**Hand-over after the visit: inspection-cell builder**

The customer builds cells that check small parts by camera. They need a six-axis hollow-wrist robot arm, complete with a camera tool, to look at parts from above and from the side between low fixtures. We would build 1,500 a year.

**Work**
- Payload 7 kg at the tool flange, tool included; reach 723 mm from the base axis to the wrist centre.
- Travel, J1 to J6: ±170°; 135° forward and 80° back; 60° down and 190° up; ±190°; ±120°; ±360°.
- Speed, J1 to J6: 450, 380, 520, 550, 550 and 1000°/s.
- Repeatability 0.03 mm.
- It must hold its pose when power fails.
- J1 to J3 need hard stops that catch an overrun at full speed and load.

**Place**
- Shoulder axis no more than 400 mm above the table.
- The table has holes for four M10 bolts from below, on a 120 mm square.
- Under 45 kg as it stands on the table, tool included.
- The arm itself to IP67. Its motors and their wiring must not be exposed to the fixtures.

**Connections**
- Tool flange to ISO 9409-1-31.5-4-M5.
- The camera is 29 mm square, with a C-mount lens, and is fed through its network lead. That lead must run through the wrist, with room left for two 4 mm air hoses.
- Two 24 V bar lights, 116 mm long, are fed by the cell's own light controller. Two points beside the view must take part nests.
- One network line and two 4 mm air lines run from the base to the forearm.
- The 200 V servo controller has its own cabinet.
- Joint zeros must survive power cuts, and any battery must be changeable on the table without losing them.

**Design reasoning**

**Reach first, then torque**

I split the 723 mm into a 50 mm shoulder offset, a 330 mm lower arm and a forearm of 340 mm with a 45 mm offset: 50 + 330 + √(340² + 45²) = 723. The two long links are nearly equal, so the arm folds close to its base.

The worst static case is everything level and the wrist straight. The flange is then 745 mm from J2, and the payload asks 7 × 9.81 × 0.745 = 51 N m. I estimate another 60 N m for the links, to be confirmed by weighing. J2 gets a 600 W motor with an overall ratio of 80 × 27/24 = 90. Three quarters of 1.91 × 90 is 129 N m, and I rate it at 128. At J3 the payload asks 7 × 9.81 × 0.415 = 28.5 N m against 51 rated, which leaves 22.5 for the links beyond it, and at J5 7 × 9.81 × 0.073 = 5 N m against 16.6.

Repeatability rules out ordinary spur gearing with its backlash, so every axis has a strain wave unit with its own crossed roller bearing. Full speed sets the ratios: 80, 90, 66.7, 65, 65 and 36 bring the motors to between 5,700 and 6,000 rpm. J2's unit turns at 380/6 × 80 = 5,067 rpm, above the 4,800 that this size bears in grease, so it is filled with oil.

**Motors beside the axes, links in forks**

The simplest J2 puts the motor in line with the reducer. The reducer's housing ends 86.5 mm from the arm's middle plane and the motor is 140 mm long, so it would stand out some 226 mm. I lay the motor crosswise, low in the turret, and drive the reducer by a toothed belt. The cover then ends 115 mm out. J3 to J5 follow the same idea, with 5 mm pitch belts on the main axes and 3 mm pitch from J4 outward. Motors sit on slotted steel plates that slide 1 mm each way to tension the belts.

A one-sided arm would be easier to assemble, but its reducer bearing would carry all the tilt. I use forks at J2 and J3: the reducer in one cheek and a 50 × 65 × 7 ball bearing on a hollow trunnion in the other, about 80 mm apart at J2. The trunnion's 42 mm bore also lets the harness into the next link. At J2 four spring pins help the ten output screws. If they bore the 385 N m peak alone, each would see 385/0.029/4 = 3.3 kN.

**Keeping the shoulder low**

J1's 750 W motor stands upright in the base beside a hollow reducer. The motor is 92 mm long and ends 5.5 mm above the foot's underside. A 30 mm brake section behind it would end 24.5 mm below the foot. Raising the base by 30 mm would still pass the 400 mm limit, but would cost reach down to the fixtures. I therefore put a flat 3.2 N m brake on the motor plate, round the shaft and under the pulley. At the joint it holds 3.2 × 80 = 256 N m. The other motors have built-in brakes.

The foot bolts down from above on a 160 mm square and the table bolts up on 120, so a 12 mm steel plate joins the two patterns.

**A lead through the wrist**

A J6 motor on the tool axis would block the wrist. Both wrist motors therefore lie crosswise in the forearm. One drives J5. The other drives a cross shaft on the J5 axis, then a 30:36 spiral bevel pair and a hollow reducer. An aluminium sleeve keeps 15 mm clear from the bell mouth to the flange. The camera's lead, about 5 mm across, and two 4 mm air hoses pass together; the lead's RJ45 plug is fitted once it is through. The sleeve is pressed into the loose tool flange on the bench, which keeps the pressing force out of the reducer's bearing.

The camera hangs on a plate between two uprights. The lights and fingers stand beside its view, and the finger tips have holes for the nests. The tool is of aluminium and weighs about 1 kg by estimate. The nests' common centre lies 211 mm beyond the flange and some 133 mm off its axis, which is 0.31 m from J5. The remaining 6 kg would ask 6 × 9.81 × 0.31 = 18 N m there, more than J5's 16.6, so I allow 4 kg for nests and parts together.

**Wires that twist**

The harness runs up the J1 bore, through the J2 and J3 trunnions and the J4 bore, tied on both sides of each joint. The thickest electric strand that crosses a joint is 1.7 mm and bears 1,060° of twist a metre. J1 asks 170/0.166 = 1,024 and J4 190/0.190 = 1,000, which is close. Both runs need a cycled twist test before release, and more free length if strands break. The harness is in two halves that plug together under the right arm cover. The network and air lines end at a plate on the forearm.

The main socket's 55 contacts have one left over, so the four light wires can't go inside. They run in conduit on the outside, with a loop at each joint.

Two lithium cells beside a board in the base keep the turn counts. Each feeds through its own diode, so they can be changed one at a time under a lid.

**Castings, covers and seals**

The six links are A356 gravity die castings, each with one sand core. At 1,500 a year a steel die is worth having, and milling such hollow links from solid would cut most of the metal away. The process asks for 2° of draft, walls of mostly 4 to 5 mm and 2 mm of stock on machined faces. Cast fork faces stand 2.5 mm apart to allow for scatter. The covers are PC-ABS mouldings, with screw bosses and wells formed in the tool. Flat plates are laser cut; trunnions and sleeves are turned.

Foam gaskets close the covers and lids, and metal sleeves or rings set their squeeze. The arm cover has 184 mm between screws on its front edge, so it has a rib there and thicker foam, squeezed from 5 to 3 mm. At J1 and J4 the lip seals run on hard steel sleeves, not on the aluminium. Those at J2, J3, J5 and on the J6 sleeve still run on bare 7075, which must be hard anodised and polished, or sleeved too.

**Past the end of travel**

J1's dog meets a steel slider at ±170.5°. The slider squeezes one of two urethane pads against a cast lug. I estimate a 300 J overrun, which shortens the pad by 35 mm with 15 kN at most. J2 has urethane rails and J3 two sleeved M8 bolts. J3's peak torque puts about 127/0.075 = 1.7 kN on its bolts, which bear 54 kN in shear. J2's rails give 5.5 mm and hold its 385 N m. A full-speed crash ruins both.

**Assembly and service**

The base takes its reducer, stops and J1 motor first, then the turret. The lower arm and the elbow housing drop into their forks; the reducer enters from the left and the trunnion from the right. The wrist housing goes into the forearm's fork and takes the J6 reducer and the tool flange there. Harnesses follow, all but the J4 motor's power plug, which goes in before the J4 sleeve; then come the J2 and J6 motors and the covers. A 4 mm gauge pin through both links zeroes each joint. Changing the J1 belt means drawing the lower harness half, and the J4 belt the upper one.

**Against the brief**

- Payload: met for static torque with the load at the flange, subject to weighing the links. At the nests J5 limits it to about 4 kg besides the tool.
- Reach: met, 723 mm.
- Travel: missed in two corners. Beyond 185° up or 54° down at J3, J4 must stay within 5° of 0 or 180° for the forearm to enter the fork. A fork that clears the forearm at every J4 angle would broaden the lower arm, but J3's stops need it too, so the fork and the elbow housing in it must be widened before their casting dies are ordered. Whether the outer light bundle follows J6 through a full turn each way is to be tested.
- Speed: met axis by axis, with no motor speed in hand at J1 and J6. If J5 turns against J6 at full speed, J6's motor would need about 6,090 rpm, so J6 must slow by 1.5%.
- Repeatability: to be tested.
- Holding without power: a brake on every axis; to be tested at full load.
- Hard stops: J1 to be crash tested, with pads changed afterwards. J2 and J3 missed: their stops are ruined by a full-speed overrun. Before release both need crash-tested buffers with a longer stroke, worked out from the overrun's energy as at J1, and enough room between the links that no travel is lost. At J3 that room must be there at every J4 angle, for a turned forearm now strikes the fork before the stops. The model has none of these changes yet: it still shows the urethane rails at J2, the sleeved bolts at J3, the present room between the links, and the fork and elbow housing not yet widened.
- Shoulder height: met, 345 + 12 = 357 mm against 400.
- Table bolts and tool flange: met, with four M10 threads on a 120 mm square, and four M5 on a 31.5 mm circle round a 40 mm spigot.
- Mass: met by estimate. I budget 37.5 kg, and the sum of the pieces is nearer 39; the limit is 45.
- IP67: to be tested.
- Motors and their wiring enclosed: met, all inside the castings and covers.
- Camera, lights and nests: met. The lights' outer loops bend tighter than I would like at the ends of travel and are wear parts. They must be lengthened, or their ties moved, until they keep to the conduit's least bend radius.
- Views between the fixtures: not shown. The tool's room there has to be worked out from the fixtures' heights and spacing, which we must ask of the customer.
- Camera lead through the wrist, network and air lines: met.
- Separate controller: met, through one 55-contact socket at the rear of the base.
- Battery change: met.
- 1,500 a year: the processes suit it. Heavy places in the turret, lower arm and forearm may hold voids, so the first castings are X-rayed.

design.py (build123d, millimetres) builds the pieces and their assembly, and ends with product, the parts list, where each made piece names the folder of its shop programs. Its other words: bodies: what moves as one, the first standing still; joins: how the copies of a body hold; joints: a tree, each at 0 in the pose drawn; couples: gears, screws, belts and cables; order: each copy with the way it comes from, and how far; show: about six seconds of the product at work; stands: false if it is held, hung or bolted down; mounted: what a wall, door or bench holds; yearly: how many are made in a year; spec: the ratings, loads, sizes and flows of such a product; drives: what moves each axis; tools: tool points with their payload; harnesses: wires and cables with their ends, holds and runs, cut to length; tolerances: datums, sizes and fits that matter, by piece. Part 1 of 4:

FILE: design.py
"""Six-axis hollow-wrist robot arm, 7 kg payload, 723 mm reach, with a camera and light tool."""
import math
from collections import namedtuple
from functools import cache

from build123d import *


# ---------------------------------------------------------------- axes
# Each link is drawn in its own frame: x forward, y to the robot's left, z up.
SHOULDER_OUT, SHOULDER_UP = 50, 345
ARM_LENGTH, ELBOW_OFFSET, FOREARM_LENGTH, FLANGE_OUT = 330, 45, 340, 73
LEFT, RIGHT = 1, -1
SIDES = (LEFT, RIGHT)
# Angles count from the lower arm upright and the forearm level; J2, J3 and J5 are positive forward and down.
POSE = {"J1": 67, "J2": 4, "J3": 31, "J4": 0, "J5": 55, "J6": -23}
# The forearm folds into the lower arm's fork only on edge: beyond J3 = -185 and 54 the controller keeps J4 within 5 degrees of 0 or 180.
TRAVEL = {"J1": (-170, 170), "J2": (-80, 135), "J3": (-190, 60), "J4": (-190, 190), "J5": (-120, 120), "J6": (-360, 360)}
SPEED = {"J1": 450, "J2": 380, "J3": 520, "J4": 550, "J5": 550, "J6": 1000}

# ---------------------------------------------------------------- shop sizes
WALL, THIN_WALL, COVER_WALL = 5, 4, 2.5
STOCK = 2  # on cast faces that are machined
DRAFT = math.tan(math.radians(2))
# Gaskets are closed-cell foam, squeezed by a third or more; a metal ring or sleeve round each screw stops the squeeze and takes the screw's pull.
FOAM, GASKET = 1.5, 1  # under metal plates: as cut, as fitted
Foam = namedtuple("Foam", "cut fitted wide sunk")  # self-adhesive, on the rims of the plastic covers, which may warp by 0.5; sunk: the squeeze drawn on the casting's side
COVER_FOAM = Foam(3, 2, 3.8, 1)
ARM_FOAM = Foam(5, 3, 5, 1.3)  # squeezed 40% at the screws, and 25% midway along the front edge after warp and creep
LIMITER, COVER_SLEEVE = {3: 5, 4: 6.5}, {3: 4.2, 4: 5.5}
GAP = 1  # between machined faces of two links
FORK_GAP = 2.5  # between cast faces of two links: each may stray by 1, and has 0.06 of paint
PLAY = 0.05  # of what runs inside a bought unit
PRESS, PUSH = 0.02, 0.005  # interference of a bearing's ring in its housing, and on a k5 or j5 seat
SLIDE = 0.015  # play of a bearing's other ring, which slides home, so that no fitting force passes through the balls
LEAD_IN = 0.5
PITCH = {3: 0.5, 4: 0.7, 5: 0.8, 6: 1, 8: 1.25, 10: 1.5}
CLEARANCE = {3: 3.4, 4: 4.5, 5: 5.5, 6: 6.6, 10: 11}
CAP_HEAD = {3: 5.5, 4: 7, 5: 8.5, 6: 10, 10: 16}
HEX_KEY = {3: 2.5, 4: 3, 5: 4, 6: 5, 8: 6, 10: 8}
# Cap screws are class 12.9. Screws and studs go in with thread locker, which also seals the holes that run through;
# those of the plastic covers have a nylon patch instead, and the earth screw a toothed terminal.

# ---------------------------------------------------------------- drives
Motor = namedtuple("Motor", "watts torque square pilot pcd screw screws shaft shaft_out stator brake encoder plate grams")
# The base is too low for a braked 750 W motor. J1 takes the short catalogue motor without one, 92 long with a 40 shaft,
# and a flat brake stands on the motor plate, round the shaft and under the pulley.
MOTOR_750 = Motor(750, 2.39, 80, 70, 90, 5, 4, 19, 40, 72, 0, 20, 5, 2200)
Brake = namedtuple("Brake", "torque d length flange_d flange pcd screws hub grams")
FLAT_BRAKE = Brake(3.2, 70, 17, 84, 4, 77, 3, (28, 10), 500)
MOTOR_600 = Motor(600, 1.91, 60, 50, 70, 5, 4, 14, 30, 88, 30, 22, 5, 2000)
MOTOR_400 = Motor(400, 1.27, 60, 50, 70, 5, 4, 14, 30, 66, 30, 22, 5, 1600)
MOTOR_150 = Motor(150, 0.48, 40, 30, 46, 4, 2, 8, 21, 58, 26, 20, 4, 650)

# Strain wave units. Lengths count from the output face: ring, body, flange, boss and shaft end there.
# Between ring and boss lies a stock long-cup gear set: 42, 34, 29 and 26.5 long in sizes 32, 25, 20 and 17. J6's bearing lies round its cup.
# J2's unit is oil-filled, for 7000 rpm: it takes 5067 at full speed, and size 32 bears only 4800 in grease. The others are greased.
# The housings are slimmer than catalogue units, as built to a robot maker's order
Reducer = namedtuple("Reducer", "size ratio out_d out_pcd out_screw out_screws ring body_d body flange_d flange pcd screw screws boss_d boss shaft_d shaft bore grams")
REDUCER = {
    "J1": Reducer(32, 50, 90, 60, 6, 12, 10, 116, 27, 142, 39, 132, 5, 12, 90, 52, 45, 67, 36, 3700),
    "J2": Reducer(32, 80, 70, 39, 6, 10, 14, 92, 45, 110, 56, 101, 4, 12, 88, 61, 14, 76, 0, 2500),
    "J3": Reducer(25, 50, 54, 40, 5, 8, 11, 70, 32, 88, 44, 79, 4, 12, 68, 51, 14, 66, 0, 1250),
    "J4": Reducer(20, 50, 54, 38, 4, 8, 12, 68, 21, 90, 33, 82, 3, 8, 58, 41, 26, 51, 21, 1000),
    "J5": Reducer(17, 50, 38, 28, 4, 8, 9, 52, 28, 66, 34, 59, 3, 8, 48, 37, 8, 45, 0, 510),
    "J6": Reducer(17, 30, 58, 50, 3, 6, 7, 66, 10, 82, 15, 74, 3, 8, 56, 30, 24, 45, 19, 600),
}
# Four dowels share J2's peak torque with the screws, which draw them home. They are slotted spring pins to ISO 8752, so the pilot alone centres the link.
DOWEL_PCD, DOWEL_D, DOWEL_LENGTH, DOWEL_OUT = {"J2": 58}, 6, 10, 4.5
SPRING_PIN, PIN_WALL, PIN_SLOT = f"Spring pin {DOWEL_D}x{DOWEL_LENGTH}", 1.2, 0.6
# Toothed belts: pitch, width, pitch line over the tips, back, groove width and depth, the pulley's rim and length.
Profile = namedtuple("Profile", "pitch width line back groove depth rim length")
BELT_5M, BELT_3M = Profile(5, 12, 0.57, 1.7, 3.2, 2.2, 1.5, 15), Profile(3, 6, 0.38, 1.2, 2, 1.3, 1, 8)
Pulley = namedtuple("Pulley", "profile teeth bore")
KEY = {8: (2, 0.8), 14: (5, 2), 19: (6, 2.5), 24: (4, 1.2), 26: (4, 1.2), 45: (6, 2.5)}  # shaft: width, height over it
PULLEY_GAP = 0.5  # between a driven pulley and the housing behind it
Stage = namedtuple("Stage", "motor driver driven belt")
STAGE = {
    "J1": Stage(MOTOR_750, Pulley(BELT_5M, 30, 19), Pulley(BELT_5M, 48, 45), 340),
    "J2": Stage(MOTOR_600, Pulley(BELT_5M, 24, 14), Pulley(BELT_5M, 27, 14), 385),
    "J3": Stage(MOTOR_400, Pulley(BELT_5M, 24, 14), Pulley(BELT_5M, 32, 14), 500),
    "J4": Stage(MOTOR_150, Pulley(BELT_3M, 30, 8), Pulley(BELT_3M, 39, 26), 225),
    "J5": Stage(MOTOR_150, Pulley(BELT_3M, 30, 8), Pulley(BELT_3M, 39, 8), 324),
    "J6": Stage(MOTOR_150, Pulley(BELT_3M, 30, 8), Pulley(BELT_3M, 30, 8), 426),
}
Ring = namedtuple("Ring", "bore od width")
BEARING_6810, BEARING_6807, BEARING_688 = Ring(50, 65, 7), Ring(35, 47, 7), Ring(8, 16, 5)
# The first two lip seals and the hard sleeves that they run on are narrower than the usual stock and are made to order
J1_SEAL, J4_SEAL, WEAR_WALL, WEAR_GRIP = Ring(168, 182, 7), Ring(80, 95, 5), 1, 0.08
TRUNNION_SEAL, J5_SEAL, SLEEVE_SEAL, SHAFT_SEAL = Ring(55, 68, 4), Ring(40, 50, 4), Ring(18, 26, 4), Ring(8, 14, 4)
TRUNNION_PILOT, TRUNNION_PCD, TRUNNION_FLANGE, TRUNNION_SEAT = 62, 72, 81, 67.5
QUILL_PILOT, QUILL_PCD, QUILL_FLANGE, QUILL_SEAT = 44, 53, 60, 49
SLEEVE_SEAT, SLEEVE_WALL = {"J1": 34, "J4": 20}, {"J1": 6, "J4": 8}
# With a joint at zero, a gauge pin parallel to its axis enters a hole or notch in both links here, measured from the axis
ZERO_PIN, ZERO = 4, {"J1": (-95.5, 0), "J2": (-12, 70), "J3": (56, 20), "J4": (53, 0), "J5": (41.5, -24), "J6": (34.5, 14)}

# ---------------------------------------------------------------- skin
# An outline runs counter-clockwise round circles (x, z, radius); a negative radius is a hollow.
BASE_R, BASE_TOP, FOOT, FOOT_HIGH, FOOT_HOLES = 95, 182, 192, 13, 160
BOX_BACK, BOX_HALF = -178, 71  # connector box, its back
BOX_OUTLINE = [(-190, -10, 6), (-40, -10, 6), (-40, 142, 6), (-96, 108, 40), (-190, 108, 6)]
BOX_WINDOW, BOX_WINDOW_UP = (112, 80), 64
SERVICE_LID, SERVICE_WINDOW = (62, 122), (48, 96)  # over the cells, the board and the earth screw
DECK_UNDER, BOTTOM_RECESS = 141, 5

HUB_HALF, SHOULDER_HALF, ARM_HALF = 54, 89, 88
FORK_HALF = HUB_HALF + FORK_GAP
SHOULDER_OUTLINE = [(-48, 209, 12), (54, 207, 10), (135, 238, -70), (SHOULDER_OUT, SHOULDER_UP, 65), (100, 255, 160)]
SHOULDER_RIDGE = [(14, 298, 3), (39.5, 297.5, 2.5), (60, 305, -17.5), (38.5, 332, 16), (51, 309.5, 40)]
SHOULDER_SKIRT = [(-90, 180, 8), (130, 180, 8), (130, 300, 8), (10, 362, -100), (-110, 290, 8)]  # lies lower than the dome
SHOULDER_SCREWS = [(57.5, 207), (67.5, 272), (110.3, 340), (72.5, 401.2), (-39, 322), (-52.5, 203)]
SADDLE_TOP, TURRET_FLOOR = 278, 201
SADDLE_FRONT, SADDLE_REAR = (41, 273), (-49, 274)  # the feet of the steps down to J2's buffers
SADDLE_LEDGE = [(-68, 266, 3), (-56, 250, 3), (-52, 276, 3), (-68, 276, 3)]  # carries the rear buffer
HATCH_D, HATCH_PCD, HATCH_FLATS = 72, 80, 80  # opening over the J1 screws; the flats leave J2's buffers their stroke

TRUNK_OUTLINE = [(0, 0, 59), (140, 78, -100), (20, 240, 20), (-44, 240, 22), (8, 150, 90)]
ARM_OUTLINE = [(-1, 136, 38), (437, 185, -400), (0, ARM_LENGTH, 55), (-175, 288, -120), (-29, 148, 50)]
ARM_ROOT = [(-1, 127, 39), (437, 185, -399), (0, ARM_LENGTH, 56), (-175, 288, -119), (-29, 148, 51)]
ARM_RIDGE = [(0, 140, 8), (408, 185, -400), (0, ARM_LENGTH, 12), (-132, 288, -120), (-14, 150, 10)]
ARM_SCOOP = [(-120, 70, 8), (-4, 70, 8), (340, 300, -400), (-72, 300, 8), (-120, 300, 8)]
ARM_FACET = Pos(19, 243, 25) * Rot(0, 0, -7) * Rot(0, 28, 0)  # the flat along the cover's front edge
ARM_RIB = (Pos(29, 236, 0) * Rot(0, 0, -4), 176, 7)  # stiffens the front edge between its two screws: place, length, depth under the rim
ARM_SCREWS = [(31.5, 147), (49.5, ARM_LENGTH), (-49.5, ARM_LENGTH), (-57, 238), (-73.5, 147)]
CROTCH, CROTCH_LIP = 212, 200

ELBOW_BACK, ELBOW_FRONT = -50, 80
# Sections across the elbow housing: x, half width, top, bottom, radius of the lower corners.
ELBOW_ROWS = [(-52, 51, 92, -50, 34), (-20, 53, 97, -54, 38), (12, 53, 98, -55, 40), (42, 53, 98, -57, 43), (64, 53, 98, -57, 46), (82, 53, 98, -52, 48)]
ELBOW_RIDGE = [(-4, -9.7, 8), (0, -10, 8), (4, -9.7, 8), (0, 12, 12)]
ELBOW_SCREWS = [(-32, 73), (32, 73), (-39, -34), (39, -34)]

FOREARM_HALF, FOREARM_CROTCH = 54, 262
FOREARM_OUTLINE = [(118, -24, 30), (170, 545, 600), (FOREARM_LENGTH, 0, 43), (170, -545, 600), (118, 24, 30)]
FOREARM_RIDGE = [(128, -5, 8), (178, 586, 600), (338, 0, 10), (178, -586, 600), (128, 5, 8)]
FOREARM_SCOOP = [(60, -120, 8), (205, -85, 131), (60, 80, 8)]
FOREARM_SCREWS = [(93, 0), (378.5, 0), *[(x, s * z) for x, z in ((103, 44), (184, 50), (257, 45), (336, 38.5)) for s in SIDES]]
PORT_AT, PORT_SIZE, PORT_FLOOR = 186, (116, 38), 50
WEB_OUT, WEB_WINDOW = 46, (184, 0, 140, 50)  # the shear webs under both covers, and the window that the motors pass
WRIST_R, WRIST_HALF, SKIRT_R, SKIRT_END = 41, 41, 45, 53
CHEEK_INSIDE, HUB_INSIDE = SKIRT_R + FORK_GAP, WRIST_HALF + FORK_GAP

Cover = namedtuple("Cover", "rim ridge high full screws screw scoop floor facet rib foam", defaults=[None, 0, None, None, COVER_FOAM])
SHOULDER_COVER = Cover(SHOULDER_OUTLINE, SHOULDER_RIDGE, 24, 3.2, SHOULDER_SCREWS, 4, SHOULDER_SKIRT, 17)
ARM_COVER = Cover(ARM_OUTLINE, ARM_RIDGE, 25, 2.8, ARM_SCREWS, 4, ARM_SCOOP, 15, ARM_FACET, ARM_RIB, ARM_FOAM)
FOREARM_COVER = Cover(FOREARM_OUTLINE, FOREARM_RIDGE, 21, 2.6, FOREARM_SCREWS, 3, FOREARM_SCOOP, 16)

# Where each reducer's output face lies along its axis
J1_FACE, J2_FACE, J3_FACE, J4_FACE, J5_FACE, J6_FACE = 189, 25.5, 35.5, 83, 24, 63


# ================================================================ geometry helpers
def seat(origin, normal, x_dir=None):
    """A place on a face, z pointing out of the material."""
    return Plane(origin, x_dir or ((0, 0, 1) if abs(normal[0]) == 1 else (1, 0, 0)), normal).location


def side(s, y, x=0, z=0):
    """A place on the left or right side of a link, y out from its middle."""
    return seat((x, s * y, z), (0, s, 0))


def up(z):
    return Pos(0, 0, z)


FLIP = Rot(180, 0, 0)


def ring(at, pcd, count, start=None):
    """Places on a bolt circle; without a start angle they straddle the x axis."""
    start = 180 / count if start is None else start
    return [at * Rot(0, 0, start + 360 * k / count) * Pos(pcd / 2, 0, 0) for k in range(count)]


def spots(at, points):
    return [at * Pos(u, v, 0) for u, v in points]


def corners(u, v):
    return [(-u, -v), (u, -v), (u, v), (-u, v)]


def oblong(u, v, wide, high, r):
    """The circles of a rectangle with round corners."""
    return [(u + a, v + b, r) for a, b in corners(wide / 2 - r, high / 2 - r)]


def arcs(circles, inset=0):
    """Start, middle and end of the outline's arc on each circle."""
    normals = [math.atan2(b[1] - a[1], b[0] - a[0]) - math.acos((a[2] - b[2]) / math.dist(a[:2], b[:2])) for a, b in zip(circles, [*circles[1:], circles[0]])]
    found = []
    for k, (u, v, r) in enumerate(circles):
        sweep = (normals[k] - normals[k - 1]) % math.copysign(math.tau, r)
        turns = [normals[k - 1] + sweep * part for part in (0, 0.5, 1)]
        found.append([(u + (r - inset) * math.cos(t), v + (r - inset) * math.sin(t)) for t in turns])
    return found


def outline(circles, inset=0):
    bows, edges = arcs(circles, inset), []
    for bow, following in zip(bows, [*bows[1:], bows[0]]):
        edges += [Edge.make_three_point_arc(*bow), Edge.make_line(bow[2], following[0])]
    return Wire(edges)


def prism(at, circles, start, end, inset=0):
    return Solid.extrude(Face(outline(circles, inset)), (0, 0, end - start)).moved(at * up(start))


def slab(at, points, start, end):
    return Solid.extrude(Face(Wire.make_polygon(points)), (0, 0, end - start)).moved(at * up(start))


def rod(at, d, start, end):
    return Solid.make_cylinder(d / 2, abs(end - start)).moved(at * up(min(start, end)))


def block(x0, x1, y0, y1, z0, z1):
    return Solid.make_box(x1 - x0, abs(y1 - y0), z1 - z0, Plane((x0, min(y0, y1), z0)))


def turned(at, points):
    """A body of revolution through (radius, z); four numbers are an arc's middle and its end."""
    edges, last = [], points[0]
    for p in [*points[1:], points[0]]:
        through = [(r, 0, z) for r, z in (last, *zip(p[::2], p[1::2]))]
        edges.append(Edge.make_line(*through) if len(p) == 2 else Edge.make_three_point_arc(*through))
        last = p[-2:]
    return Solid.revolve(Face(Wire(edges)), 360, Axis.Z).moved(at)


def lofted(at, levels, ruled=False):
    """A body through levels (height, circles, inset)."""
    return Solid.make_loft([outline(circles, inset).moved(at * up(h)) for h, circles, inset in levels], ruled)


def blend(first, second, part):
    return [tuple(p + (q - p) * part for p, q in zip(a, b)) for a, b in zip(first, second)]


MIDDLE = side(RIGHT, 0)  # a link's middle plane, on which outlines are (x, z)


def both(half):
    return [half, half.mirror(Plane.XZ)]


def crowned(circles, half, end, crown, inset=0):
    """A link's body: the outline at half from the middle, swelling toward the middle by its draft and crown."""
    levels = [(y, circles, inset - (half - y) * DRAFT - crown * (1 - (y / half) ** 2)) for y in (0, end / 2, end)]
    right, left = both(lofted(MIDDLE, levels))
    return right + left


def belt_span(stage):
    """The centre distance at which a stock belt is tight."""
    pitch = stage.driver.profile.pitch
    free = stage.belt - pitch * (stage.driver.teeth + stage.driven.teeth) / 2
    step = pitch * (stage.driven.teeth - stage.driver.teeth) / math.pi
    return round((free + math.sqrt(free ** 2 - 2 * step ** 2)) / 4, 1)


def toward(centre, distance, degrees):
    return (centre[0] + distance * math.cos(math.radians(degrees)), centre[1] + distance * math.sin(math.radians(degrees)))


def sector(inner, outer, half, corner=1, inner_corner=1):
    """The circles of a piece of a ring that reaches half degrees to each side of the x axis."""
    def end(radius, r, s):
        return (*toward((0, 0), radius, s * (half - math.degrees(math.asin(r / radius)))), r)

    far, near = outer - corner + 0.002, inner + inner_corner + 0.002  # a short tangent joins two arcs
    return [end(far, corner, -1), (0, 0, outer), end(far, corner, 1), end(near, inner_corner, 1), (0, 0, -inner), end(near, inner_corner, -1)]


# A machined feature: "drill", "tap", "ream", "spot", "mill" or "bore" (a fit), from each place down by depth; cored: the hole that is there before.
Cut = namedtuple("Cut", "name kind places d depth cored", defaults=[0])


def tap_drill_depth(cut):
    return cut.depth + 2 * PITCH[cut.d]


def machine(cuts):
    """Takes the machined features off the part that is being built."""
    for cut in cuts:
        r, low = cut.d / 2, -cut.depth
        shape = [(r, 0), (r, low), (0, low)]
        if cut.kind == "tap":
            core, deep = r - PITCH[cut.d] / 2, -tap_drill_depth(cut)
            shape = [(r, 0), (r, low), (core, low), (core, deep), (0, deep - core * math.tan(math.radians(20)))]
        if cut.kind == "bore":
            shape = [(r + LEAD_IN, 0), (r, -LEAD_IN), (r, low), (0, low)]
        add([turned(at, [(0, 0), *shape]) for at in cut.places], mode=Mode.SUBTRACT)


# ================================================================ where the drives lie, each in the link that carries it
J2_AXIS, J3_AXIS, J5_AXIS = (SHOULDER_OUT, SHOULDER_UP), (0, ARM_LENGTH), (FOREARM_LENGTH, 0)
REDUCER_AT = {
    "J1": seat((0, 0, J1_FACE), (0, 0, -1)),
    "J2": side(LEFT, J2_FACE, *J2_AXIS),
    "J3": side(LEFT, J3_FACE, *J3_AXIS),
    "J4": seat((J4_FACE, 0, ELBOW_OFFSET), (-1, 0, 0)),
    "J5": side(LEFT, J5_FACE, *J5_AXIS) * Rot(0, 0, 22.5),  # the belt passes between its screws
    "J6": seat((J6_FACE, 0, 0), (-1, 0, 0)),
}
OUTPUT_AT = {  # the same faces, in the link that is driven
    "J1": REDUCER_AT["J1"], "J2": side(LEFT, J2_FACE), "J3": side(LEFT, J3_FACE),
    "J4": seat((J4_FACE, 0, 0), (-1, 0, 0)), "J5": side(LEFT, J5_FACE), "J6": up(FLANGE_OUT - J6_FACE),
}
MAIN_PLATE_SEAT, WRIST_PLATE_SEAT, J1_MOTOR_FACE, J4_MOTOR_FACE = 70, 47, 97.5, 23
J2_BELT_ANGLE, J3_BELT_ANGLE = 56, 85
MOTOR_AT = {  # the motor's face, z along its shaft
    "J1": seat((-belt_span(STAGE["J1"]), 0, J1_MOTOR_FACE), (0, 0, 1)),
    "J2": side(LEFT, MAIN_PLATE_SEAT, *toward(J2_AXIS, -belt_span(STAGE["J2"]), J2_BELT_ANGLE)),
    "J3": side(LEFT, MAIN_PLATE_SEAT, *toward(J3_AXIS, -belt_span(STAGE["J3"]), J3_BELT_ANGLE)),
    "J4": seat((J4_MOTOR_FACE, 0, ELBOW_OFFSET - belt_span(STAGE["J4"])), (1, 0, 0)),
    "J5": side(LEFT, WRIST_PLATE_SEAT, FOREARM_LENGTH - belt_span(STAGE["J5"])),
    "J6": side(RIGHT, WRIST_PLATE_SEAT, FOREARM_LENGTH - belt_span(STAGE["J6"])),
}
SOCKETS_TOWARD = {"J1": 270, "J2": 0, "J3": 90, "J4": 0, "J5": 180, "J6": 180}  # degrees round each motor's shaft
# Motor plates: outline, slots, the way the slots run, and their screw.
Plate = namedtuple("Plate", "rim slots way screw")
WRIST_EARS = [(16, 16, 5), (9, 30, 6), (-9, 30, 6), (-16, 16, 5), (-16, -16, 5), (-9, -30, 6), (9, -30, 6), (16, -16, 5)]
PLATE = {
    "J1": Plate(oblong(0, 0, 88, 116, 8), corners(20, 50), 0, 5),
    "J2": Plate([(-9, -45, 8), (45, -43, 8), (47, 26, 8), (-25, 25, 6), (-25, -25, 6)], [(-9, -45), (45, -43), (47, 26)], -J2_BELT_ANGLE, 4),
    "J3": Plate([(-38, -23, 8), (38, -23, 8), (54, 0, -16), (38, 23, 8), (-38, 23, 8)], corners(38, 23), -J3_BELT_ANGLE, 4),
    "J4": Plate([*WRIST_EARS[:4], (-24, -8, 6), WRIST_EARS[4], WRIST_EARS[7]], [(8, 30), (-8, 30), (-24, -8)], 0, 3),
    "J5": Plate(WRIST_EARS, corners(8, 30), 0, 3),
    "J6": Plate(WRIST_EARS, corners(8, 30), 0, 3),
}
PLATE_NAME = {joint: f"{'Wrist' if joint in ('J5', 'J6') else joint} motor plate" for joint in PLATE}
# Cast bridges that anchor the harness: the middle of the saddle, with x along the bundle, the way down to the wall, and the wrapped bundle's radius.
Bridge = namedtuple("Bridge", "at reach bundle")
BRIDGE = {
    "base": Bridge(seat((6, 0, 32), (-1, 0, 0), (0, 0, 1)), 89, 6),
    "arm": Bridge(seat((11, -17, 103), (-0.8, -0.6, 0), (0.6, -0.8, 0)), 50, 7.5),
    "cheek": Bridge(seat((3, -74.5, 212), (0, -1, 0), (0, 0, 1)), 18, 5.5),
    "elbow": Bridge(seat((-18, -35, 52), (0, 1, 0), (-0.6, 0, 0.8)), 19, 5.5),
    "forearm": Bridge(seat((146, 0, 27), (0.34, 0, -0.94), (0.94, 0, 0.34)), 27, 5),
}
FROM_FRONT = ("J1", "J4", "J6")  # these reducers go in from the output side, the others through a cheek
HUNG = ("J1", "J4")  # these motor plates bear on the link with their far face


def plate_seats(joint):
    face = up(STAGE[joint].motor.plate) * FLIP if joint in HUNG else Pos()
    return [at * face for at in spots(MOTOR_AT[joint], PLATE[joint].slots)]


def flange_seat(joint):
    g = REDUCER[joint]
    return REDUCER_AT[joint] * (up(g.flange) * FLIP if joint in FROM_FRONT else up(g.body))


def flange_taps(joint, depth):
    g = REDUCER[joint]
    return Cut(f"{joint} reducer screws", "tap", ring(flange_seat(joint), g.pcd, g.screws, 0), g.screw, depth)


def plate_cuts(joint, depth):
    seats, screw = plate_seats(joint), PLATE[joint].screw
    kind, d = ("spot", 2 * screw + 4) if joint in HUNG else ("mill", 16)
    return [Cut(f"{joint} motor plate pads", kind, [at * up(STOCK) for at in seats], d, STOCK), Cut(f"{joint} motor plate screws", "tap", seats, screw, depth)]


def tie_bridge(name):
    """The tie goes through the window, so it can't walk off; the bundle is wrapped in sponge rubber under it."""
    at, reach, _ = BRIDGE[name]
    return prism(at * MIDDLE, oblong(0, -reach / 2, 22, reach, 4), -WALL / 2, WALL / 2) - prism(at * MIDDLE, oblong(0, -7.5, 10, 6, 2), -WALL, WALL)


def zero_cut(joint, kind, face, depth):
    """The gauge pin's hole or notch, from a place on the joint's axis."""
    u, v = ZERO[joint]
    return Cut(f"{joint} zero pin", kind, [Pos(*{"J1": (u, v, 0), "J4": (0, u, v)}.get(joint, (u, 0, v))) * face], ZERO_PIN, depth)


def zero_lug(joint, axis, y):
    """Stands out from a fork's left cheek, and guides the gauge pin."""
    (u, v), at = ZERO[joint], side(LEFT, y, *axis)
    plan = [(0.9 * u, -0.9 * v, 6), (u, -v, 4.5)]
    return lofted(at, [(0, plan, 0), (WALL, plan, 0.3)], ruled=True)


HUB_WALL = {"J1": TURRET_FLOOR - 1 - J1_FACE, "J2": 7, "J3": 6, "J4": 8, "J5": 5, "J6": 3.5}  # under the output screws


def output_ring(joint, face):
    """The output screws; J5 leaves out the two beside the bevel wheel."""
    g = REDUCER[joint]
    return ring(face, g.out_pcd, g.out_screws)[slice(1, -1) if joint == "J5" else slice(None)]


def output_cuts(joint):
    """Pilot and screw holes for a reducer's output, which is bedded in liquid flange sealant."""
    g, face = REDUCER[joint], OUTPUT_AT[joint]
    dowels = [Cut(f"{joint} output dowels", "ream", ring(face, DOWEL_PCD[joint], 4, 0), DOWEL_D, DOWEL_OUT + 0.5)] if joint in DOWEL_PCD else []
    return [Cut(f"{joint} output pilot", "bore", [face * up(2)], g.out_d, 2),
            Cut(f"{joint} output screws", "drill", output_ring(joint, face), CLEARANCE[g.out_screw], HUB_WALL[joint] + (joint == "J1")), *dowels]


def hub_recess(joint, half):
    """The cup in a link's left side that the reducer reaches into, as cast."""
    r, floor = REDUCER[joint].body_d / 2, OUTPUT_AT[joint].position.Y + 2 + STOCK
    return turned(side(LEFT, 0), [(0, floor), (r - 3, floor), (r - 1.5, floor + 2), (r, half + 1), (0, half + 1)])


J2_LUG, J3_LUG, J5_LUG = zero_lug("J2", J2_AXIS, FORK_HALF), zero_lug("J3", J3_AXIS, FORK_HALF), zero_lug("J5", J5_AXIS, CHEEK_INSIDE)
J2_CUP, J3_CUP, J5_CUP = hub_recess("J2", HUB_HALF), hub_recess("J3", HUB_HALF), hub_recess("J5", WRIST_HALF)


def cheek_cuts(joint, axis, half, cover, thread):
    """A fork's reducer seat on the left, its trunnion seat on the right, and the cover screws."""
    g, at, opposite = REDUCER[joint], flange_seat(joint), side(RIGHT, TRUNNION_SEAT, *axis)
    level = at.position.Y
    return [Cut("reducer flange seat", "mill", [side(LEFT, half, *axis)], g.flange_d + 1, half - level, g.body_d - 2 * STOCK),
            Cut("reducer pilot", "bore", [at], g.body_d, level - FORK_HALF, g.body_d - 2 * STOCK),
            flange_taps(joint, thread),
            Cut("trunnion seat", "mill", [opposite * up(STOCK)], TRUNNION_FLANGE + 5, STOCK, TRUNNION_PILOT - 2 * STOCK),
            Cut("trunnion pilot", "bore", [opposite], TRUNNION_PILOT, TRUNNION_SEAT - FORK_HALF, TRUNNION_PILOT - 2 * STOCK),
            Cut("trunnion screws", "tap", ring(opposite, TRUNNION_PCD, 6, 0), 4, 7.5),
            *[Cut("cover screws", "tap", [side(s, half, *p) for p in cover.screws], cover.screw, 8.5) for s in SIDES],
            zero_cut(joint, "ream", side(LEFT, FORK_HALF + WALL, *axis), WALL + 0.5)]


def bearing_cuts(half, seal, bearing, shoulder):
    """Seal and bearing seats in the right side of a link that turns in a fork. The reducer locates the link; this bearing slides on its shaft, 0.5 off the shoulder."""
    mouth, opening = side(RIGHT, half), bearing.od - 4
    return [Cut("opening", "mill", [mouth], opening, seal.width + bearing.width + shoulder, opening - 2 * STOCK),
            Cut("seal seat", "bore", [mouth], seal.od, seal.width + 1, opening),
            Cut("bearing seat", "bore", [mouth * up(-seal.width - 1)], bearing.od - PRESS, bearing.width, opening)]


def hub_facing(joint):
    """The inside of a hub, faced through the bearing seat opposite."""
    g = REDUCER[joint]
    return Cut("output screw seat", "mill", [OUTPUT_AT[joint] * FLIP * up(HUB_WALL[joint] + 1)], g.out_pcd + CAP_HEAD[g.out_screw] + 2, 1)


def cheek_bosses(joint, axis, half, cover):
    """What stands into a fork's two pockets: the seats on the axis and the bosses of the cover screws."""
    g, level = REDUCER[joint], flange_seat(joint).position.Y
    return [rod(side(LEFT, 0, *axis), g.flange_d + 16, FORK_HALF, level), rod(side(LEFT, level, *axis), g.flange_d, -1, STOCK),
            rod(side(RIGHT, 0, *axis), TRUNNION_FLANGE + 3, FORK_HALF, TRUNNION_SEAT + STOCK),
            *[rod(side(s, half, *p), 10, -12.5, 10) for s in SIDES for p in cover.screws]]


def cheek_cores(joint, axis):
    return [rod(side(s, 0, *axis), d - 2 * STOCK, FORK_HALF - 1, FORK_HALF + 20) for s, d in ((LEFT, REDUCER[joint].body_d), (RIGHT, TRUNNION_PILOT))]


# ================================================================ base
BOX_FACE = seat((BOX_BACK, 0, BOX_WINDOW_UP), (-1, 0, 0), (0, -1, 0))
BOX_SCREWS = [*corners(61, 45), (0, 45), (0, -45)]
BOTTOM_OPENING = [(-112, -49, 10), (0, 0, 72), (-112, 49, 10)]
BOTTOM_SCREWS = [(77, 0), (-127, 0), *[(x, s * y) for x, y in ((30, 71), (-45, 72), (-112, 64)) for s in SIDES]]
BOTTOM_LAP = 9.5
BOTTOM_FACE = seat((0, 0, BOTTOM_RECESS), (0, 0, -1))
# J1's stop
# The dog under the turret passes over two long pads of 70 Shore D urethane, and meets the horn of a steel slider that lies between them in a race.
# The slider squeezes the far pad against a cast lug. An overrun at full speed, reach and load, 300 J with the motor's rotor,
# shortens that pad by 35 mm with 15 kN at most; the pads are then changed.
J1_WELL, J1_STOP = 172, TRAVEL["J1"][1] + 0.5
DOG_HALF, SLIDER_HALF, PAD_HALF, LUG_HALF = 5, 20, 35, 11  # degrees
RACE_R, RACE_CORNER, RACE_HALF = 87, 5.5, SLIDER_HALF + 2 * PAD_HALF
RACE_AT, RACE = up(flange_seat("J1").position.Z) * Rot(0, 0, 180), sector(65, RACE_R, RACE_HALF, RACE_CORNER, RACE_CORNER)
J1_PAD, J1_PAD_HIGH = sector(73, RACE_R - 0.1, PAD_HALF, RACE_CORNER + 0.5), 16
J1_PAD_SEATS = [RACE_AT * Rot(0, 0, s * (SLIDER_HALF + PAD_HALF)) for s in SIDES]
J1_LUGS = [RACE_AT * Rot(0, 0, s * (RACE_HALF + LUG_HALF - 1)) for s in SIDES]  # with a degree of stock toward the race
SLIDER_STEPS = [(sector(72, RACE_R - 0.3, SLIDER_HALF), 17), (sector(72, RACE_R - 0.3, 180 - J1_STOP - DOG_HALF), 24)]  # shoe and horn: outline, height
ROOF_SLOPE, SERVICE_SEAT = 21, 45  # the seat is milled this far up the roof from the lid's middle
SERVICE_FACE = Pos(-143, 0, 131) * Rot(0, -ROOF_SLOPE, 0)
SERVICE_SCREWS = corners(22, 55)
EARTH_AT = SERVICE_FACE * Pos(-8, -42, -22)
FOOT_BOLTS, FOOT_DOWELS = corners(FOOT_HOLES / 2, FOOT_HOLES / 2), [(84, -58), (84, 58)]
# The first dowel places the foot in a hole; the second only clocks it, in a slot that points at the first
FOOT_DOWEL_HOLE = Cut("dowel hole", "ream", spots(FLIP, FOOT_DOWELS[:1]), 6, 7)
FOOT_SLOT = [(*toward(FOOT_DOWELS[1], 1, s * 90), FOOT_DOWEL_HOLE.d / 2) for s in SIDES]
BASE_CUTS = [
    FOOT_DOWEL_HOLE,
    Cut("bottom plate screws", "tap", spots(BOTTOM_FACE, BOTTOM_SCREWS), 4, 7),
    Cut("reducer seat", "mill", [up(BASE_TOP)], REDUCER["J1"].flange_d + 1, BASE_TOP - flange_seat("J1").position.Z, REDUCER["J1"].boss_d - 2 * STOCK),
    Cut("seal seat", "bore", [up(BASE_TOP)], J1_SEAL.od, J1_SEAL.width, J1_WELL),
    Cut("reducer pilot", "bore", [flange_seat("J1")], REDUCER["J1"].boss_d, 9, REDUCER["J1"].boss_d - 2 * STOCK),
    flange_taps("J1", 11),
    zero_cut("J1", "mill", up(BASE_TOP), 8),
    Cut("foot spot faces", "spot", spots(up(FOOT_HIGH + 3), FOOT_BOLTS), 18, 4),
    Cut("foot holes", "drill", spots(FLIP, FOOT_BOLTS), CLEARANCE[10], FOOT_HIGH + 2),
    *plate_cuts("J1", 10),
    Cut("connector plate screws", "tap", spots(BOX_FACE, BOX_SCREWS), 4, 7),
    Cut("service lid screws", "tap", spots(SERVICE_FACE, SERVICE_SCREWS), 4, 7),
    Cut("earth pad", "spot", [EARTH_AT * up(1)], 11, 1),
    Cut("earth screw", "tap", [EARTH_AT], 4, 8),
]


@cache
def base_skin():
    with BuildPart() as skin:
        add(rod(Pos(), 2 * BASE_R, -STOCK, BASE_TOP + STOCK))
        edge = [(BOX_HALF - 8 + 8 * math.sin(a), BOX_OUTLINE, 8 - 8 * math.cos(a)) for a in map(math.radians, (0, 25, 50, 75))]
        box = crowned(BOX_OUTLINE, BOX_HALF - 8, BOX_HALF - 8, 0) + both(lofted(MIDDLE, edge))
        add(box & block(BOX_BACK - STOCK, 0, -100, 100, -STOCK, 200))
        fillet(skin.edges(Select.NEW).filter_by_position(Axis.Z, 0, BASE_TOP), 8)
        plan = [(-86, -86, 10), (86, -86, 10), (79, 0, 20), (86, 86, 10), (-86, 86, 10), (-79, 0, 20)]
        add(prism(Pos(), plan, -STOCK, 30) & crowned(oblong(0, 0, 240, 2 * FOOT_HIGH, 4), FOOT / 2, 100, 0))
        add(prism(Pos(), BOTTOM_OPENING, -STOCK, 30, -15) & crowned(oblong(-110, 0, 80, 2 * FOOT_HIGH + 2, 4), FOOT / 2, 100, 0))
    return skin.part


@cache
def base_room():
    sill = BOTTOM_RECESS + 5
    with BuildPart() as room:
        add(rod(Rot(0, 0, 180), 2 * (BASE_R - WALL), sill, DECK_UNDER))
        add(prism(MIDDLE, BOX_OUTLINE, WALL - BOX_HALF, BOX_HALF - WALL, THIN_WALL) & block(BOX_BACK + WALL, 0, -100, 100, sill, DECK_UNDER))
        add([rod(at, 11, -10, 0) for at in spots(BOTTOM_FACE, BOTTOM_SCREWS) + spots(BOX_FACE, BOX_SCREWS)], mode=Mode.SUBTRACT)
        add([rod(at, 12, -45, STOCK) for at in plate_seats("J1")], mode=Mode.SUBTRACT)
        add([prism(SERVICE_FACE, oblong(0, 0, 80, 150, 2), -WALL, 10), prism(EARTH_AT, oblong(0, -15, 10, 40, 4.9), -12, 0), rod(EARTH_AT, 9, 0, 1),
             *[prism(SERVICE_FACE, oblong(u, math.copysign(65, v), 11, 31, 5), -11, 0) for u, v in SERVICE_SCREWS]], mode=Mode.SUBTRACT)
        add(prism(SERVICE_FACE, oblong(0, 0, *SERVICE_WINDOW, 8), -WALL - 1, 6))
        add(prism(Pos(), BOTTOM_OPENING, -STOCK - 1, sill + 8))
        add(prism(BOX_FACE, oblong(0, 0, *BOX_WINDOW, 8), -12, STOCK + 1))
        add(rod(Pos(), REDUCER["J1"].boss_d - 2 * STOCK, DECK_UNDER - 1, BASE_TOP))
        add(rod(flange_seat("J1"), J1_WELL, STOCK, 35))
        add([*[prism(at, sector(69, BASE_R - 2, LUG_HALF), 0, J1_PAD_HIGH) for at in J1_LUGS], tie_bridge("base")], mode=Mode.SUBTRACT)
    return room.part


def make_base():
    with BuildPart() as base:
        add(base_skin())
        add(base_room(), mode=Mode.SUBTRACT)
        add(block(BOX_BACK, 120, -120, 120, 0, BASE_TOP), mode=Mode.INTERSECT)
        add(prism(Pos(), BOTTOM_OPENING, 0, BOTTOM_RECESS, -BOTTOM_LAP - 0.5), mode=Mode.SUBTRACT)
        add(block(-SERVICE_SEAT, SERVICE_SEAT, -80, 80, 0, 6).moved(SERVICE_FACE), mode=Mode.SUBTRACT)
        add(prism(RACE_AT, RACE, 0, 35), mode=Mode.SUBTRACT)
        add(prism(FLIP, FOOT_SLOT, -FOOT_DOWEL_HOLE.depth, 0), mode=Mode.SUBTRACT)
        machine(BASE_CUTS)
    return base.part


def make_stop_slider():
    with BuildPart() as slider:
        for plan, high in SLIDER_STEPS:
            with BuildSketch():
                add(Face(outline(plan)))
            extrude(amount=high)
        chamfer(slider.faces().sort_by(Axis.Z)[0].edges(), LEAD_IN)
    return slider.part


# ================================================================ turret
TURRET_BOTTOM = BASE_TOP + GAP
SPIGOT_BOTTOM = BASE_TOP - J1_SEAL.width
UNDER_TURRET = seat((0, 0, SPIGOT_BOTTOM), (0, 0, -1))
HATCH_AT = up(SADDLE_TOP - 1)
J1_SPIGOT = J1_SEAL.bore - 2 * WEAR_WALL
J2_BUFFERS = {"J2 rear": seat((SADDLE_REAR[0] - 12, 0, SADDLE_REAR[1]), (0, 0, 1), (0, 1, 0)),
              "J2 front": seat((SADDLE_FRONT[0] + 14, 0, SADDLE_FRONT[1] - 14), (0.5, 0, 0.5), (0, 1, 0))}
RAIL_SCREWS = [(-40, 0), (40, 0)]
DOG_FOOT, DOG_SUNK, DOG_SCREWS = oblong(70, 0, 16, 42, 6), 10, [(70, -13), (70, 13)]  # the pocket's ends take the blow
TURRET_CUTS = [
    *cheek_cuts("J2", J2_AXIS, SHOULDER_HALF, SHOULDER_COVER, 10.5),
    *plate_cuts("J2", 8),
    Cut("reducer relief", "mill", [UNDER_TURRET], REDUCER["J1"].body_d + 2, J1_FACE - 2 - SPIGOT_BOTTOM),
    *output_cuts("J1"),
    Cut("output screw seats", "spot", output_ring("J1", up(TURRET_FLOOR)), CAP_HEAD[6] + 1, 1),
    Cut("sleeve seat", "bore", [OUTPUT_AT["J1"]], SLEEVE_SEAT["J1"], SLEEVE_WALL["J1"], 30),
    Cut("dog screws", "tap", spots(UNDER_TURRET * up(-DOG_SUNK), DOG_SCREWS), 6, 11.5),
    zero_cut("J1", "mill", up(TURRET_BOTTOM) * FLIP, 10),
    Cut("hatch seat", "mill", [up(SADDLE_TOP)], HATCH_PCD + 8, 1, HATCH_D),
    Cut("hatch screws", "tap", ring(HATCH_AT, HATCH_PCD, 4), 3, 4.5),
    *[Cut("buffer screws", "tap", spots(at, RAIL_SCREWS), 4, 8.5) for at in J2_BUFFERS.values()],
]


def turret_gap(grow=0):
    """The room between the ears, over the saddle."""
    top, (front, slope), (rear, ledge) = SADDLE_TOP - grow, SADDLE_FRONT, SADDLE_REAR
    front, slope, rear, ledge = front - grow, slope - 0.4 * grow, rear + grow, ledge - grow
    saddle = [(-85, ledge), (rear, ledge), (rear, top), (front, top), (front, slope), (front + 40, slope - 40), (140, slope - 40)]
    return slab(MIDDLE, [*saddle, (140, 435), (-85, 435)], -FORK_HALF - grow, FORK_HALF + grow)


@cache
def turret_skin():
    low, spigot = SPIGOT_BOTTOM - STOCK, J1_SPIGOT / 2 + STOCK
    with BuildPart() as skin:
        add(crowned(SHOULDER_OUTLINE, SHOULDER_HALF, SHOULDER_HALF + STOCK, 0))
        add(turned(Rot(0, 0, 90), [(0, low), (spigot, low), (spigot, TURRET_BOTTOM - STOCK), (BASE_R, TURRET_BOTTOM - STOCK), (BASE_R, 188),
                                   (94, 191, 91, 193), (71, 214, 60, 244), (0, 244)]))
        fillet(skin.edges(Select.NEW), 3)
        add(crowned(SADDLE_LEDGE, HUB_HALF - 6, HUB_HALF - 6, 0))
    return skin.part


@cache
def turret_room():
    with BuildPart() as room:
        add(crowned(SHOULDER_OUTLINE, SHOULDER_HALF, SHOULDER_HALF + STOCK + 1, 0, WALL))
        add(turned(Rot(0, 0, 90), [(0, 192), (80, 192), (66, 210, 54, 240), (0, 240)]))
        add(block(-100, 100, -100, 100, SPIGOT_BOTTOM, TURRET_FLOOR), mode=Mode.SUBTRACT)
        add(turret_gap(WALL), mode=Mode.SUBTRACT)
        add(cheek_bosses("J2", J2_AXIS, SHOULDER_HALF, SHOULDER_COVER), mode=Mode.SUBTRACT)
        add([rod(at, 12, -13, STOCK) for at in plate_seats("J2")], mode=Mode.SUBTRACT)
        add(prism(plate_seats("J2")[2], oblong(0, 8, 10, 20, 2), -12, -2), mode=Mode.SUBTRACT)
        add([rod(at, 11, -13, 0) for rail in J2_BUFFERS.values() for at in spots(rail, RAIL_SCREWS)], mode=Mode.SUBTRACT)
        add([rod(at, 9, -7.5, 0) for at in ring(HATCH_AT, HATCH_PCD, 4)], mode=Mode.SUBTRACT)
        add(cheek_cores("J2", J2_AXIS))
        add([rod(Pos(), 30, SPIGOT_BOTTOM, TURRET_FLOOR + 1), rod(Pos(), 43, J1_FACE + SLEEVE_WALL["J1"], TURRET_FLOOR + 1),
             rod(Pos(), REDUCER["J1"].body_d + 2 - 2 * STOCK, SPIGOT_BOTTOM - STOCK - 1, J1_FACE - 2 - STOCK)])
        add(rod(up(SADDLE_TOP), HATCH_D, -WALL - 1, 1))
    return room.part


def make_turret():
    with BuildPart() as turret:
        add([turret_skin(), J2_LUG])
        add(turret_gap(), mode=Mode.SUBTRACT)
        add(turret_room(), mode=Mode.SUBTRACT)
        add([block(-80, 130, s * SHOULDER_HALF, s * 100, 195, 420) for s in SIDES], mode=Mode.SUBTRACT)
        track = J1_SPIGOT / 2
        add(turned(Pos(), [(0, 160), (100, 160), (100, TURRET_BOTTOM), (track, TURRET_BOTTOM), (track, SPIGOT_BOTTOM + LEAD_IN),
                           (track - LEAD_IN, SPIGOT_BOTTOM), (0, SPIGOT_BOTTOM)]), mode=Mode.SUBTRACT)
        add(prism(UNDER_TURRET, DOG_FOOT, -DOG_SUNK, 0, -PLAY), mode=Mode.SUBTRACT)
        machine(TURRET_CUTS)
    return turret.part


DOG_NOSE = (sector(62.5, 83.5, DOG_HALF), 7)  # outline, and height under the turret; it passes over the reducer's screws
DOG_CUTS = [Cut("counterbores", "spot", spots(Pos(), DOG_SCREWS), CAP_HEAD[6] + 1, 6), Cut("screw holes", "drill", spots(up(-6), DOG_SCREWS), CLEARANCE[6], DOG_SUNK - 6)]


def make_stop_dog():
    with BuildPart() as dog:
        for plan, high in [(DOG_FOOT, -DOG_SUNK), DOG_NOSE]:
            with BuildSketch():
                add(Face(outline(plan)))
            extrude(amount=high)
        chamfer(dog.faces().sort_by(Axis.Z)[0].edges(), LEAD_IN)
        machine(DOG_CUTS)
    return dog.part


# ================================================================ lower arm
J2_ZERO_HOLE = zero_cut("J2", "ream", side(LEFT, HUB_HALF), 5)
ARM_CUTS = [
    *cheek_cuts("J3", J3_AXIS, ARM_HALF, ARM_COVER, 7.5),
    *plate_cuts("J3", 8),
    Cut("reducer relief", "mill", [side(LEFT, HUB_HALF)], REDUCER["J2"].body_d + 3, HUB_HALF - J2_FACE - 2),
    *output_cuts("J2"),
    *bearing_cuts(HUB_HALF, TRUNNION_SEAL, BEARING_6810, 4),
    hub_facing("J2"),
    J2_ZERO_HOLE,
]


def arm_gap(grow=0):
    """The room between the cheeks, in which the elbow housing swings."""
    circles = [(-110, CROTCH + 10, 12), (14, CROTCH - 28, -30), (60, CROTCH_LIP, 12), (110, 430, 12), (-110, 430, 12)]
    return prism(MIDDLE, circles, -FORK_HALF - grow, FORK_HALF + grow, -grow)


def trunk(inset=0):
    """The narrow part of the lower arm, from the J2 barrel up to the crotch."""
    straight = HUB_HALF - 8
    edge = [(straight + (8 - inset) * math.sin(a) / math.sin(math.radians(60)), TRUNK_OUTLINE, inset + (8 - inset) * (1 - math.cos(a))) for a in map(math.radians, (0, 20, 40, 60))]
    return crowned(TRUNK_OUTLINE, straight, straight, 1, inset) + both(lofted(MIDDLE, edge))


def wings(start, end, inset=0):
    """The two cheeks, which flare from the waist out to the covers."""
    levels = [(y, blend(ARM_ROOT, ARM_OUTLINE, (y - FORK_HALF) / (ARM_HALF - FORK_HALF)), inset) for y in (start, (start + end) / 2, end)]
    return both(lofted(MIDDLE, levels))


@cache
def arm_skin():
    with BuildPart() as skin:
        add(trunk())
        add(wings(HUB_HALF - 6, ARM_HALF + STOCK))
        fillet([edge for edge in skin.edges(Select.NEW) if (edge @ 0.5).Z < CROTCH], 8)
    return skin.part

@cache
def arm_room():
    with BuildPart() as room:
        add(trunk(WALL))
        add(wings(HUB_HALF, ARM_HALF + STOCK + 1, WALL))
        add(prism(MIDDLE, oblong(-18, 149, 90, 86, 28), 0, FORK_HALF))
        add(prism(MOTOR_AT["J3"], oblong(0, 4, 66, 80, 4), -30, 0))
        add(arm_gap(WALL), mode=Mode.SUBTRACT)
        add(cheek_bosses("J3", J3_AXIS, ARM_HALF, ARM_COVER), mode=Mode.SUBTRACT)
        add([rod(at, 12, -18, STOCK) for at in plate_seats("J3")], mode=Mode.SUBTRACT)
        inside = J2_FACE - HUB_WALL["J2"] - 1
        add(turned(side(LEFT, 0, 0, -4), [(0, inside), (42, inside), (48, inside + 4), (57, inside + 4), (57, 52), (0, 52)]), mode=Mode.SUBTRACT)
        add([tie_bridge("arm"), tie_bridge("cheek"), rod(J2_ZERO_HOLE.places[0], 11, -9, 0)], mode=Mode.SUBTRACT)
        add(rod(side(RIGHT, HUB_HALF), TRUNNION_SEAL.od + 9, -15, 0), mode=Mode.SUBTRACT)
        add([*cheek_cores("J3", J3_AXIS), rod(side(RIGHT, HUB_HALF), BEARING_6810.od - 4 - 2 * STOCK, -20, 1)])
    return room.part


def make_lower_arm():
    with BuildPart() as arm:
        add([arm_skin(), J3_LUG])
        add(J2_CUP, mode=Mode.SUBTRACT)
        add(arm_gap(), mode=Mode.SUBTRACT)
        add(arm_room(), mode=Mode.SUBTRACT)
        add(block(-120, 120, -ARM_HALF, ARM_HALF, -100, 420), mode=Mode.INTERSECT)
        machine(ARM_CUTS)
    return arm.part


# ================================================================ elbow housing
ALONG_X = seat((0, 0, 0), (1, 0, 0), (0, 1, 0))  # outlines across a link are (y, z)
ELBOW_REAR = seat((ELBOW_BACK, 0, 0), (-1, 0, 0), (0, -1, 0))
ELBOW_MOUTH = seat((ELBOW_FRONT, 0, ELBOW_OFFSET), (1, 0, 0))
J3_BUFFERS = [side(s, 52, 70, 26) for s in (RIGHT, LEFT)]  # one meets each cheek
J3_BOLT, J3_BUSH = (8, 12), (16, 14)  # thread and sleeved head: diameter, length
ELBOW_CUTS = [
    Cut("reducer relief", "mill", [side(LEFT, HUB_HALF)], REDUCER["J3"].body_d + 3, HUB_HALF - J3_FACE - 2),
    *output_cuts("J3"),
    *bearing_cuts(HUB_HALF, TRUNNION_SEAL, BEARING_6810, 4),
    hub_facing("J3"),
    *[Cut("buffer seat", "mill", [at * up(STOCK)], J3_BUSH[0], STOCK) for at in J3_BUFFERS],
    *[Cut("buffer thread", "tap", [at], J3_BOLT[0], 16) for at in J3_BUFFERS],
    zero_cut("J3", "ream", side(LEFT, HUB_HALF), 5), zero_cut("J4", "mill", ELBOW_MOUTH, 8),
    Cut("reducer well", "mill", [ELBOW_MOUTH], REDUCER["J4"].flange_d + 1, ELBOW_FRONT - flange_seat("J4").position.X, REDUCER["J4"].boss_d - 2 * STOCK),
    Cut("seal seat", "bore", [ELBOW_MOUTH], J4_SEAL.od, J4_SEAL.width, REDUCER["J4"].flange_d + 1),
    Cut("reducer pilot", "bore", [flange_seat("J4")], REDUCER["J4"].boss_d, 8, REDUCER["J4"].boss_d - 2 * STOCK),
    flange_taps("J4", 9),
    *plate_cuts("J4", 7),
    Cut("cover screws", "tap", spots(ELBOW_REAR, ELBOW_SCREWS), 4, 8.5),
]


def elbow_section(half, top, bottom, r):
    rise = 2 * DRAFT * (half - r)
    return [(r - half, bottom + r + rise, r), (0, bottom + r, r), (half - r, bottom + r + rise, r), (0, top - half, half)]


ELBOW_COVER = Cover(elbow_section(*ELBOW_ROWS[0][1:]), ELBOW_RIDGE, 38, 3, ELBOW_SCREWS, 4)


def elbow_body(inset=0):
    return lofted(ALONG_X, [(x, elbow_section(*row), inset) for x, *row in ELBOW_ROWS])


@cache
def elbow_skin():
    with BuildPart() as skin:
        add(elbow_body())
        add([turned(side(s, 0), [(0, 10), (47, 10), (45, HUB_HALF - 0.5), (43, HUB_HALF), (0, HUB_HALF)]) for s in SIDES])
        fillet(skin.edges(Select.NEW), 3)
    return skin.part


@cache
def elbow_room():
    g = REDUCER["J4"]
    with BuildPart() as room:
        add(elbow_body(THIN_WALL) & block(-60, flange_seat("J4").position.X - 8, -60, 60, -70, 110))
        add(elbow_body(THIN_WALL + 0.5) & (block(30, ELBOW_FRONT - THIN_WALL, -60, 60, -70, 10) - rod(ELBOW_MOUTH, g.flange_d + 12, -60, 0)))
        add([rod(side(LEFT, 0), REDUCER["J3"].body_d + 15, J3_FACE - HUB_WALL["J3"] - 1, 60), tie_bridge("elbow")], mode=Mode.SUBTRACT)
        add(rod(side(RIGHT, HUB_HALF), TRUNNION_SEAL.od + 9, -15, 0), mode=Mode.SUBTRACT)
        add([rod(at, 10, -14, 10) for at in spots(ELBOW_REAR, ELBOW_SCREWS)], mode=Mode.SUBTRACT)
        add([rod(at, 8, -56, STOCK) for at in plate_seats("J4")], mode=Mode.SUBTRACT)
        add([rod(flange_seat("J4"), g.boss_d - 2 * STOCK, -10, 5), rod(flange_seat("J4"), g.flange_d - 2, STOCK, 33)])
        add(rod(side(RIGHT, HUB_HALF), BEARING_6810.od - 4 - 2 * STOCK, -20, 1))
    return room.part


def make_elbow_housing():
    with BuildPart() as elbow:
        add(elbow_skin())
        add(J3_CUP, mode=Mode.SUBTRACT)
        add(elbow_room(), mode=Mode.SUBTRACT)
        add(block(ELBOW_BACK, ELBOW_FRONT, -70, 70, -70, 110), mode=Mode.INTERSECT)
        machine(ELBOW_CUTS)
    return elbow.part


# ================================================================ forearm
NECK_START, NECK_SPIGOT = ELBOW_FRONT + GAP, ELBOW_FRONT - J4_SEAL.width
NECK_END = seat((NECK_SPIGOT, 0, 0), (-1, 0, 0))
QUILL_AT = side(RIGHT, QUILL_SEAT, *J5_AXIS)
J4_SPIGOT, J5_SEAT = J4_SEAL.bore - 2 * WEAR_WALL, J5_FACE + REDUCER["J5"].body
PORT_FACE = Pos(PORT_AT, 0, PORT_FLOOR)
PORT_SCREWS = [*corners(53, 14.5), (0, 14.5), (0, -14.5)]
PORT_WINDOW = oblong(17, 0, 62, 20, 5)
USER_HOLES = spots(Pos(152, 0, 56), corners(6, 24.5))  # blind, beside the port plate, for a valve or a cable support
ACCESS_AT, ACCESS_D = seat((FOREARM_CROTCH, 0, 0), (1, 0, 0)), 48  # for the driver on the J4 screws
FOREARM_CUTS = [
    Cut("reducer flange seat", "mill", [side(LEFT, FOREARM_HALF, *J5_AXIS)], REDUCER["J5"].flange_d + 1, FOREARM_HALF - J5_SEAT, REDUCER["J5"].body_d - 2 * STOCK),
    Cut("reducer pilot", "bore", [flange_seat("J5")], REDUCER["J5"].body_d, J5_SEAT - HUB_INSIDE, REDUCER["J5"].body_d - 2 * STOCK),
    flange_taps("J5", J5_SEAT - HUB_INSIDE + 1.5),
    Cut("quill seat", "mill", [side(RIGHT, FOREARM_HALF, *J5_AXIS)], QUILL_FLANGE + 2, 5, QUILL_PILOT - 2 * STOCK),
    Cut("quill pilot", "bore", [QUILL_AT], QUILL_PILOT, QUILL_SEAT - HUB_INSIDE, QUILL_PILOT - 2 * STOCK),
    Cut("quill screws", "tap", ring(QUILL_AT, QUILL_PCD, 6, 0), 3, QUILL_SEAT - HUB_INSIDE + 1.5),
    *[Cut("cover screws", "tap", [side(s, FOREARM_HALF, *p) for p in FOREARM_SCREWS], 3, 7) for s in SIDES],
    *[cut for joint in ("J5", "J6") for cut in plate_cuts(joint, 10.5)],
    Cut("reducer relief", "mill", [NECK_END], REDUCER["J4"].body_d + 3, J4_FACE - 2 - NECK_SPIGOT),
    *output_cuts("J4"),
    Cut("sleeve seat", "bore", [OUTPUT_AT["J4"]], SLEEVE_SEAT["J4"], SLEEVE_WALL["J4"], 16),
    zero_cut("J4", "mill", NECK_END * up(NECK_SPIGOT - NECK_START), 6), zero_cut("J5", "ream", side(LEFT, CHEEK_INSIDE + WALL, *J5_AXIS), WALL + 0.5),
    Cut("port plate screws", "tap", spots(PORT_FACE, PORT_SCREWS), 3, 6),
    Cut("user hole spot faces", "spot", [at * up(STOCK) for at in USER_HOLES], 7, STOCK),
    Cut("user holes", "tap", USER_HOLES, 4, 6),
]


def forearm_gap(grow=0):
    """The room between the cheeks, in which the wrist swings; the hubs stand into it."""
    gap = prism(Pos(), oblong(FOREARM_CROTCH + 75, 0, 150, 2 * CHEEK_INSIDE, 14), -80, 80, -grow)
    return gap if grow else gap - [rod(side(s, 0, *J5_AXIS), 2 * WRIST_R, HUB_INSIDE, 60) for s in SIDES]


@cache
def forearm_skin():
    start, spigot, shoulder = NECK_SPIGOT - STOCK, J4_SPIGOT / 2 + STOCK, NECK_START - STOCK
    with BuildPart() as skin:
        add(crowned(FOREARM_OUTLINE, FOREARM_HALF, FOREARM_HALF + STOCK, 1.5))
        add(turned(ALONG_X, [(0, start), (spigot, start), (spigot, shoulder), (52, shoulder), (52, 120), (0, 120)]))
    return skin.part
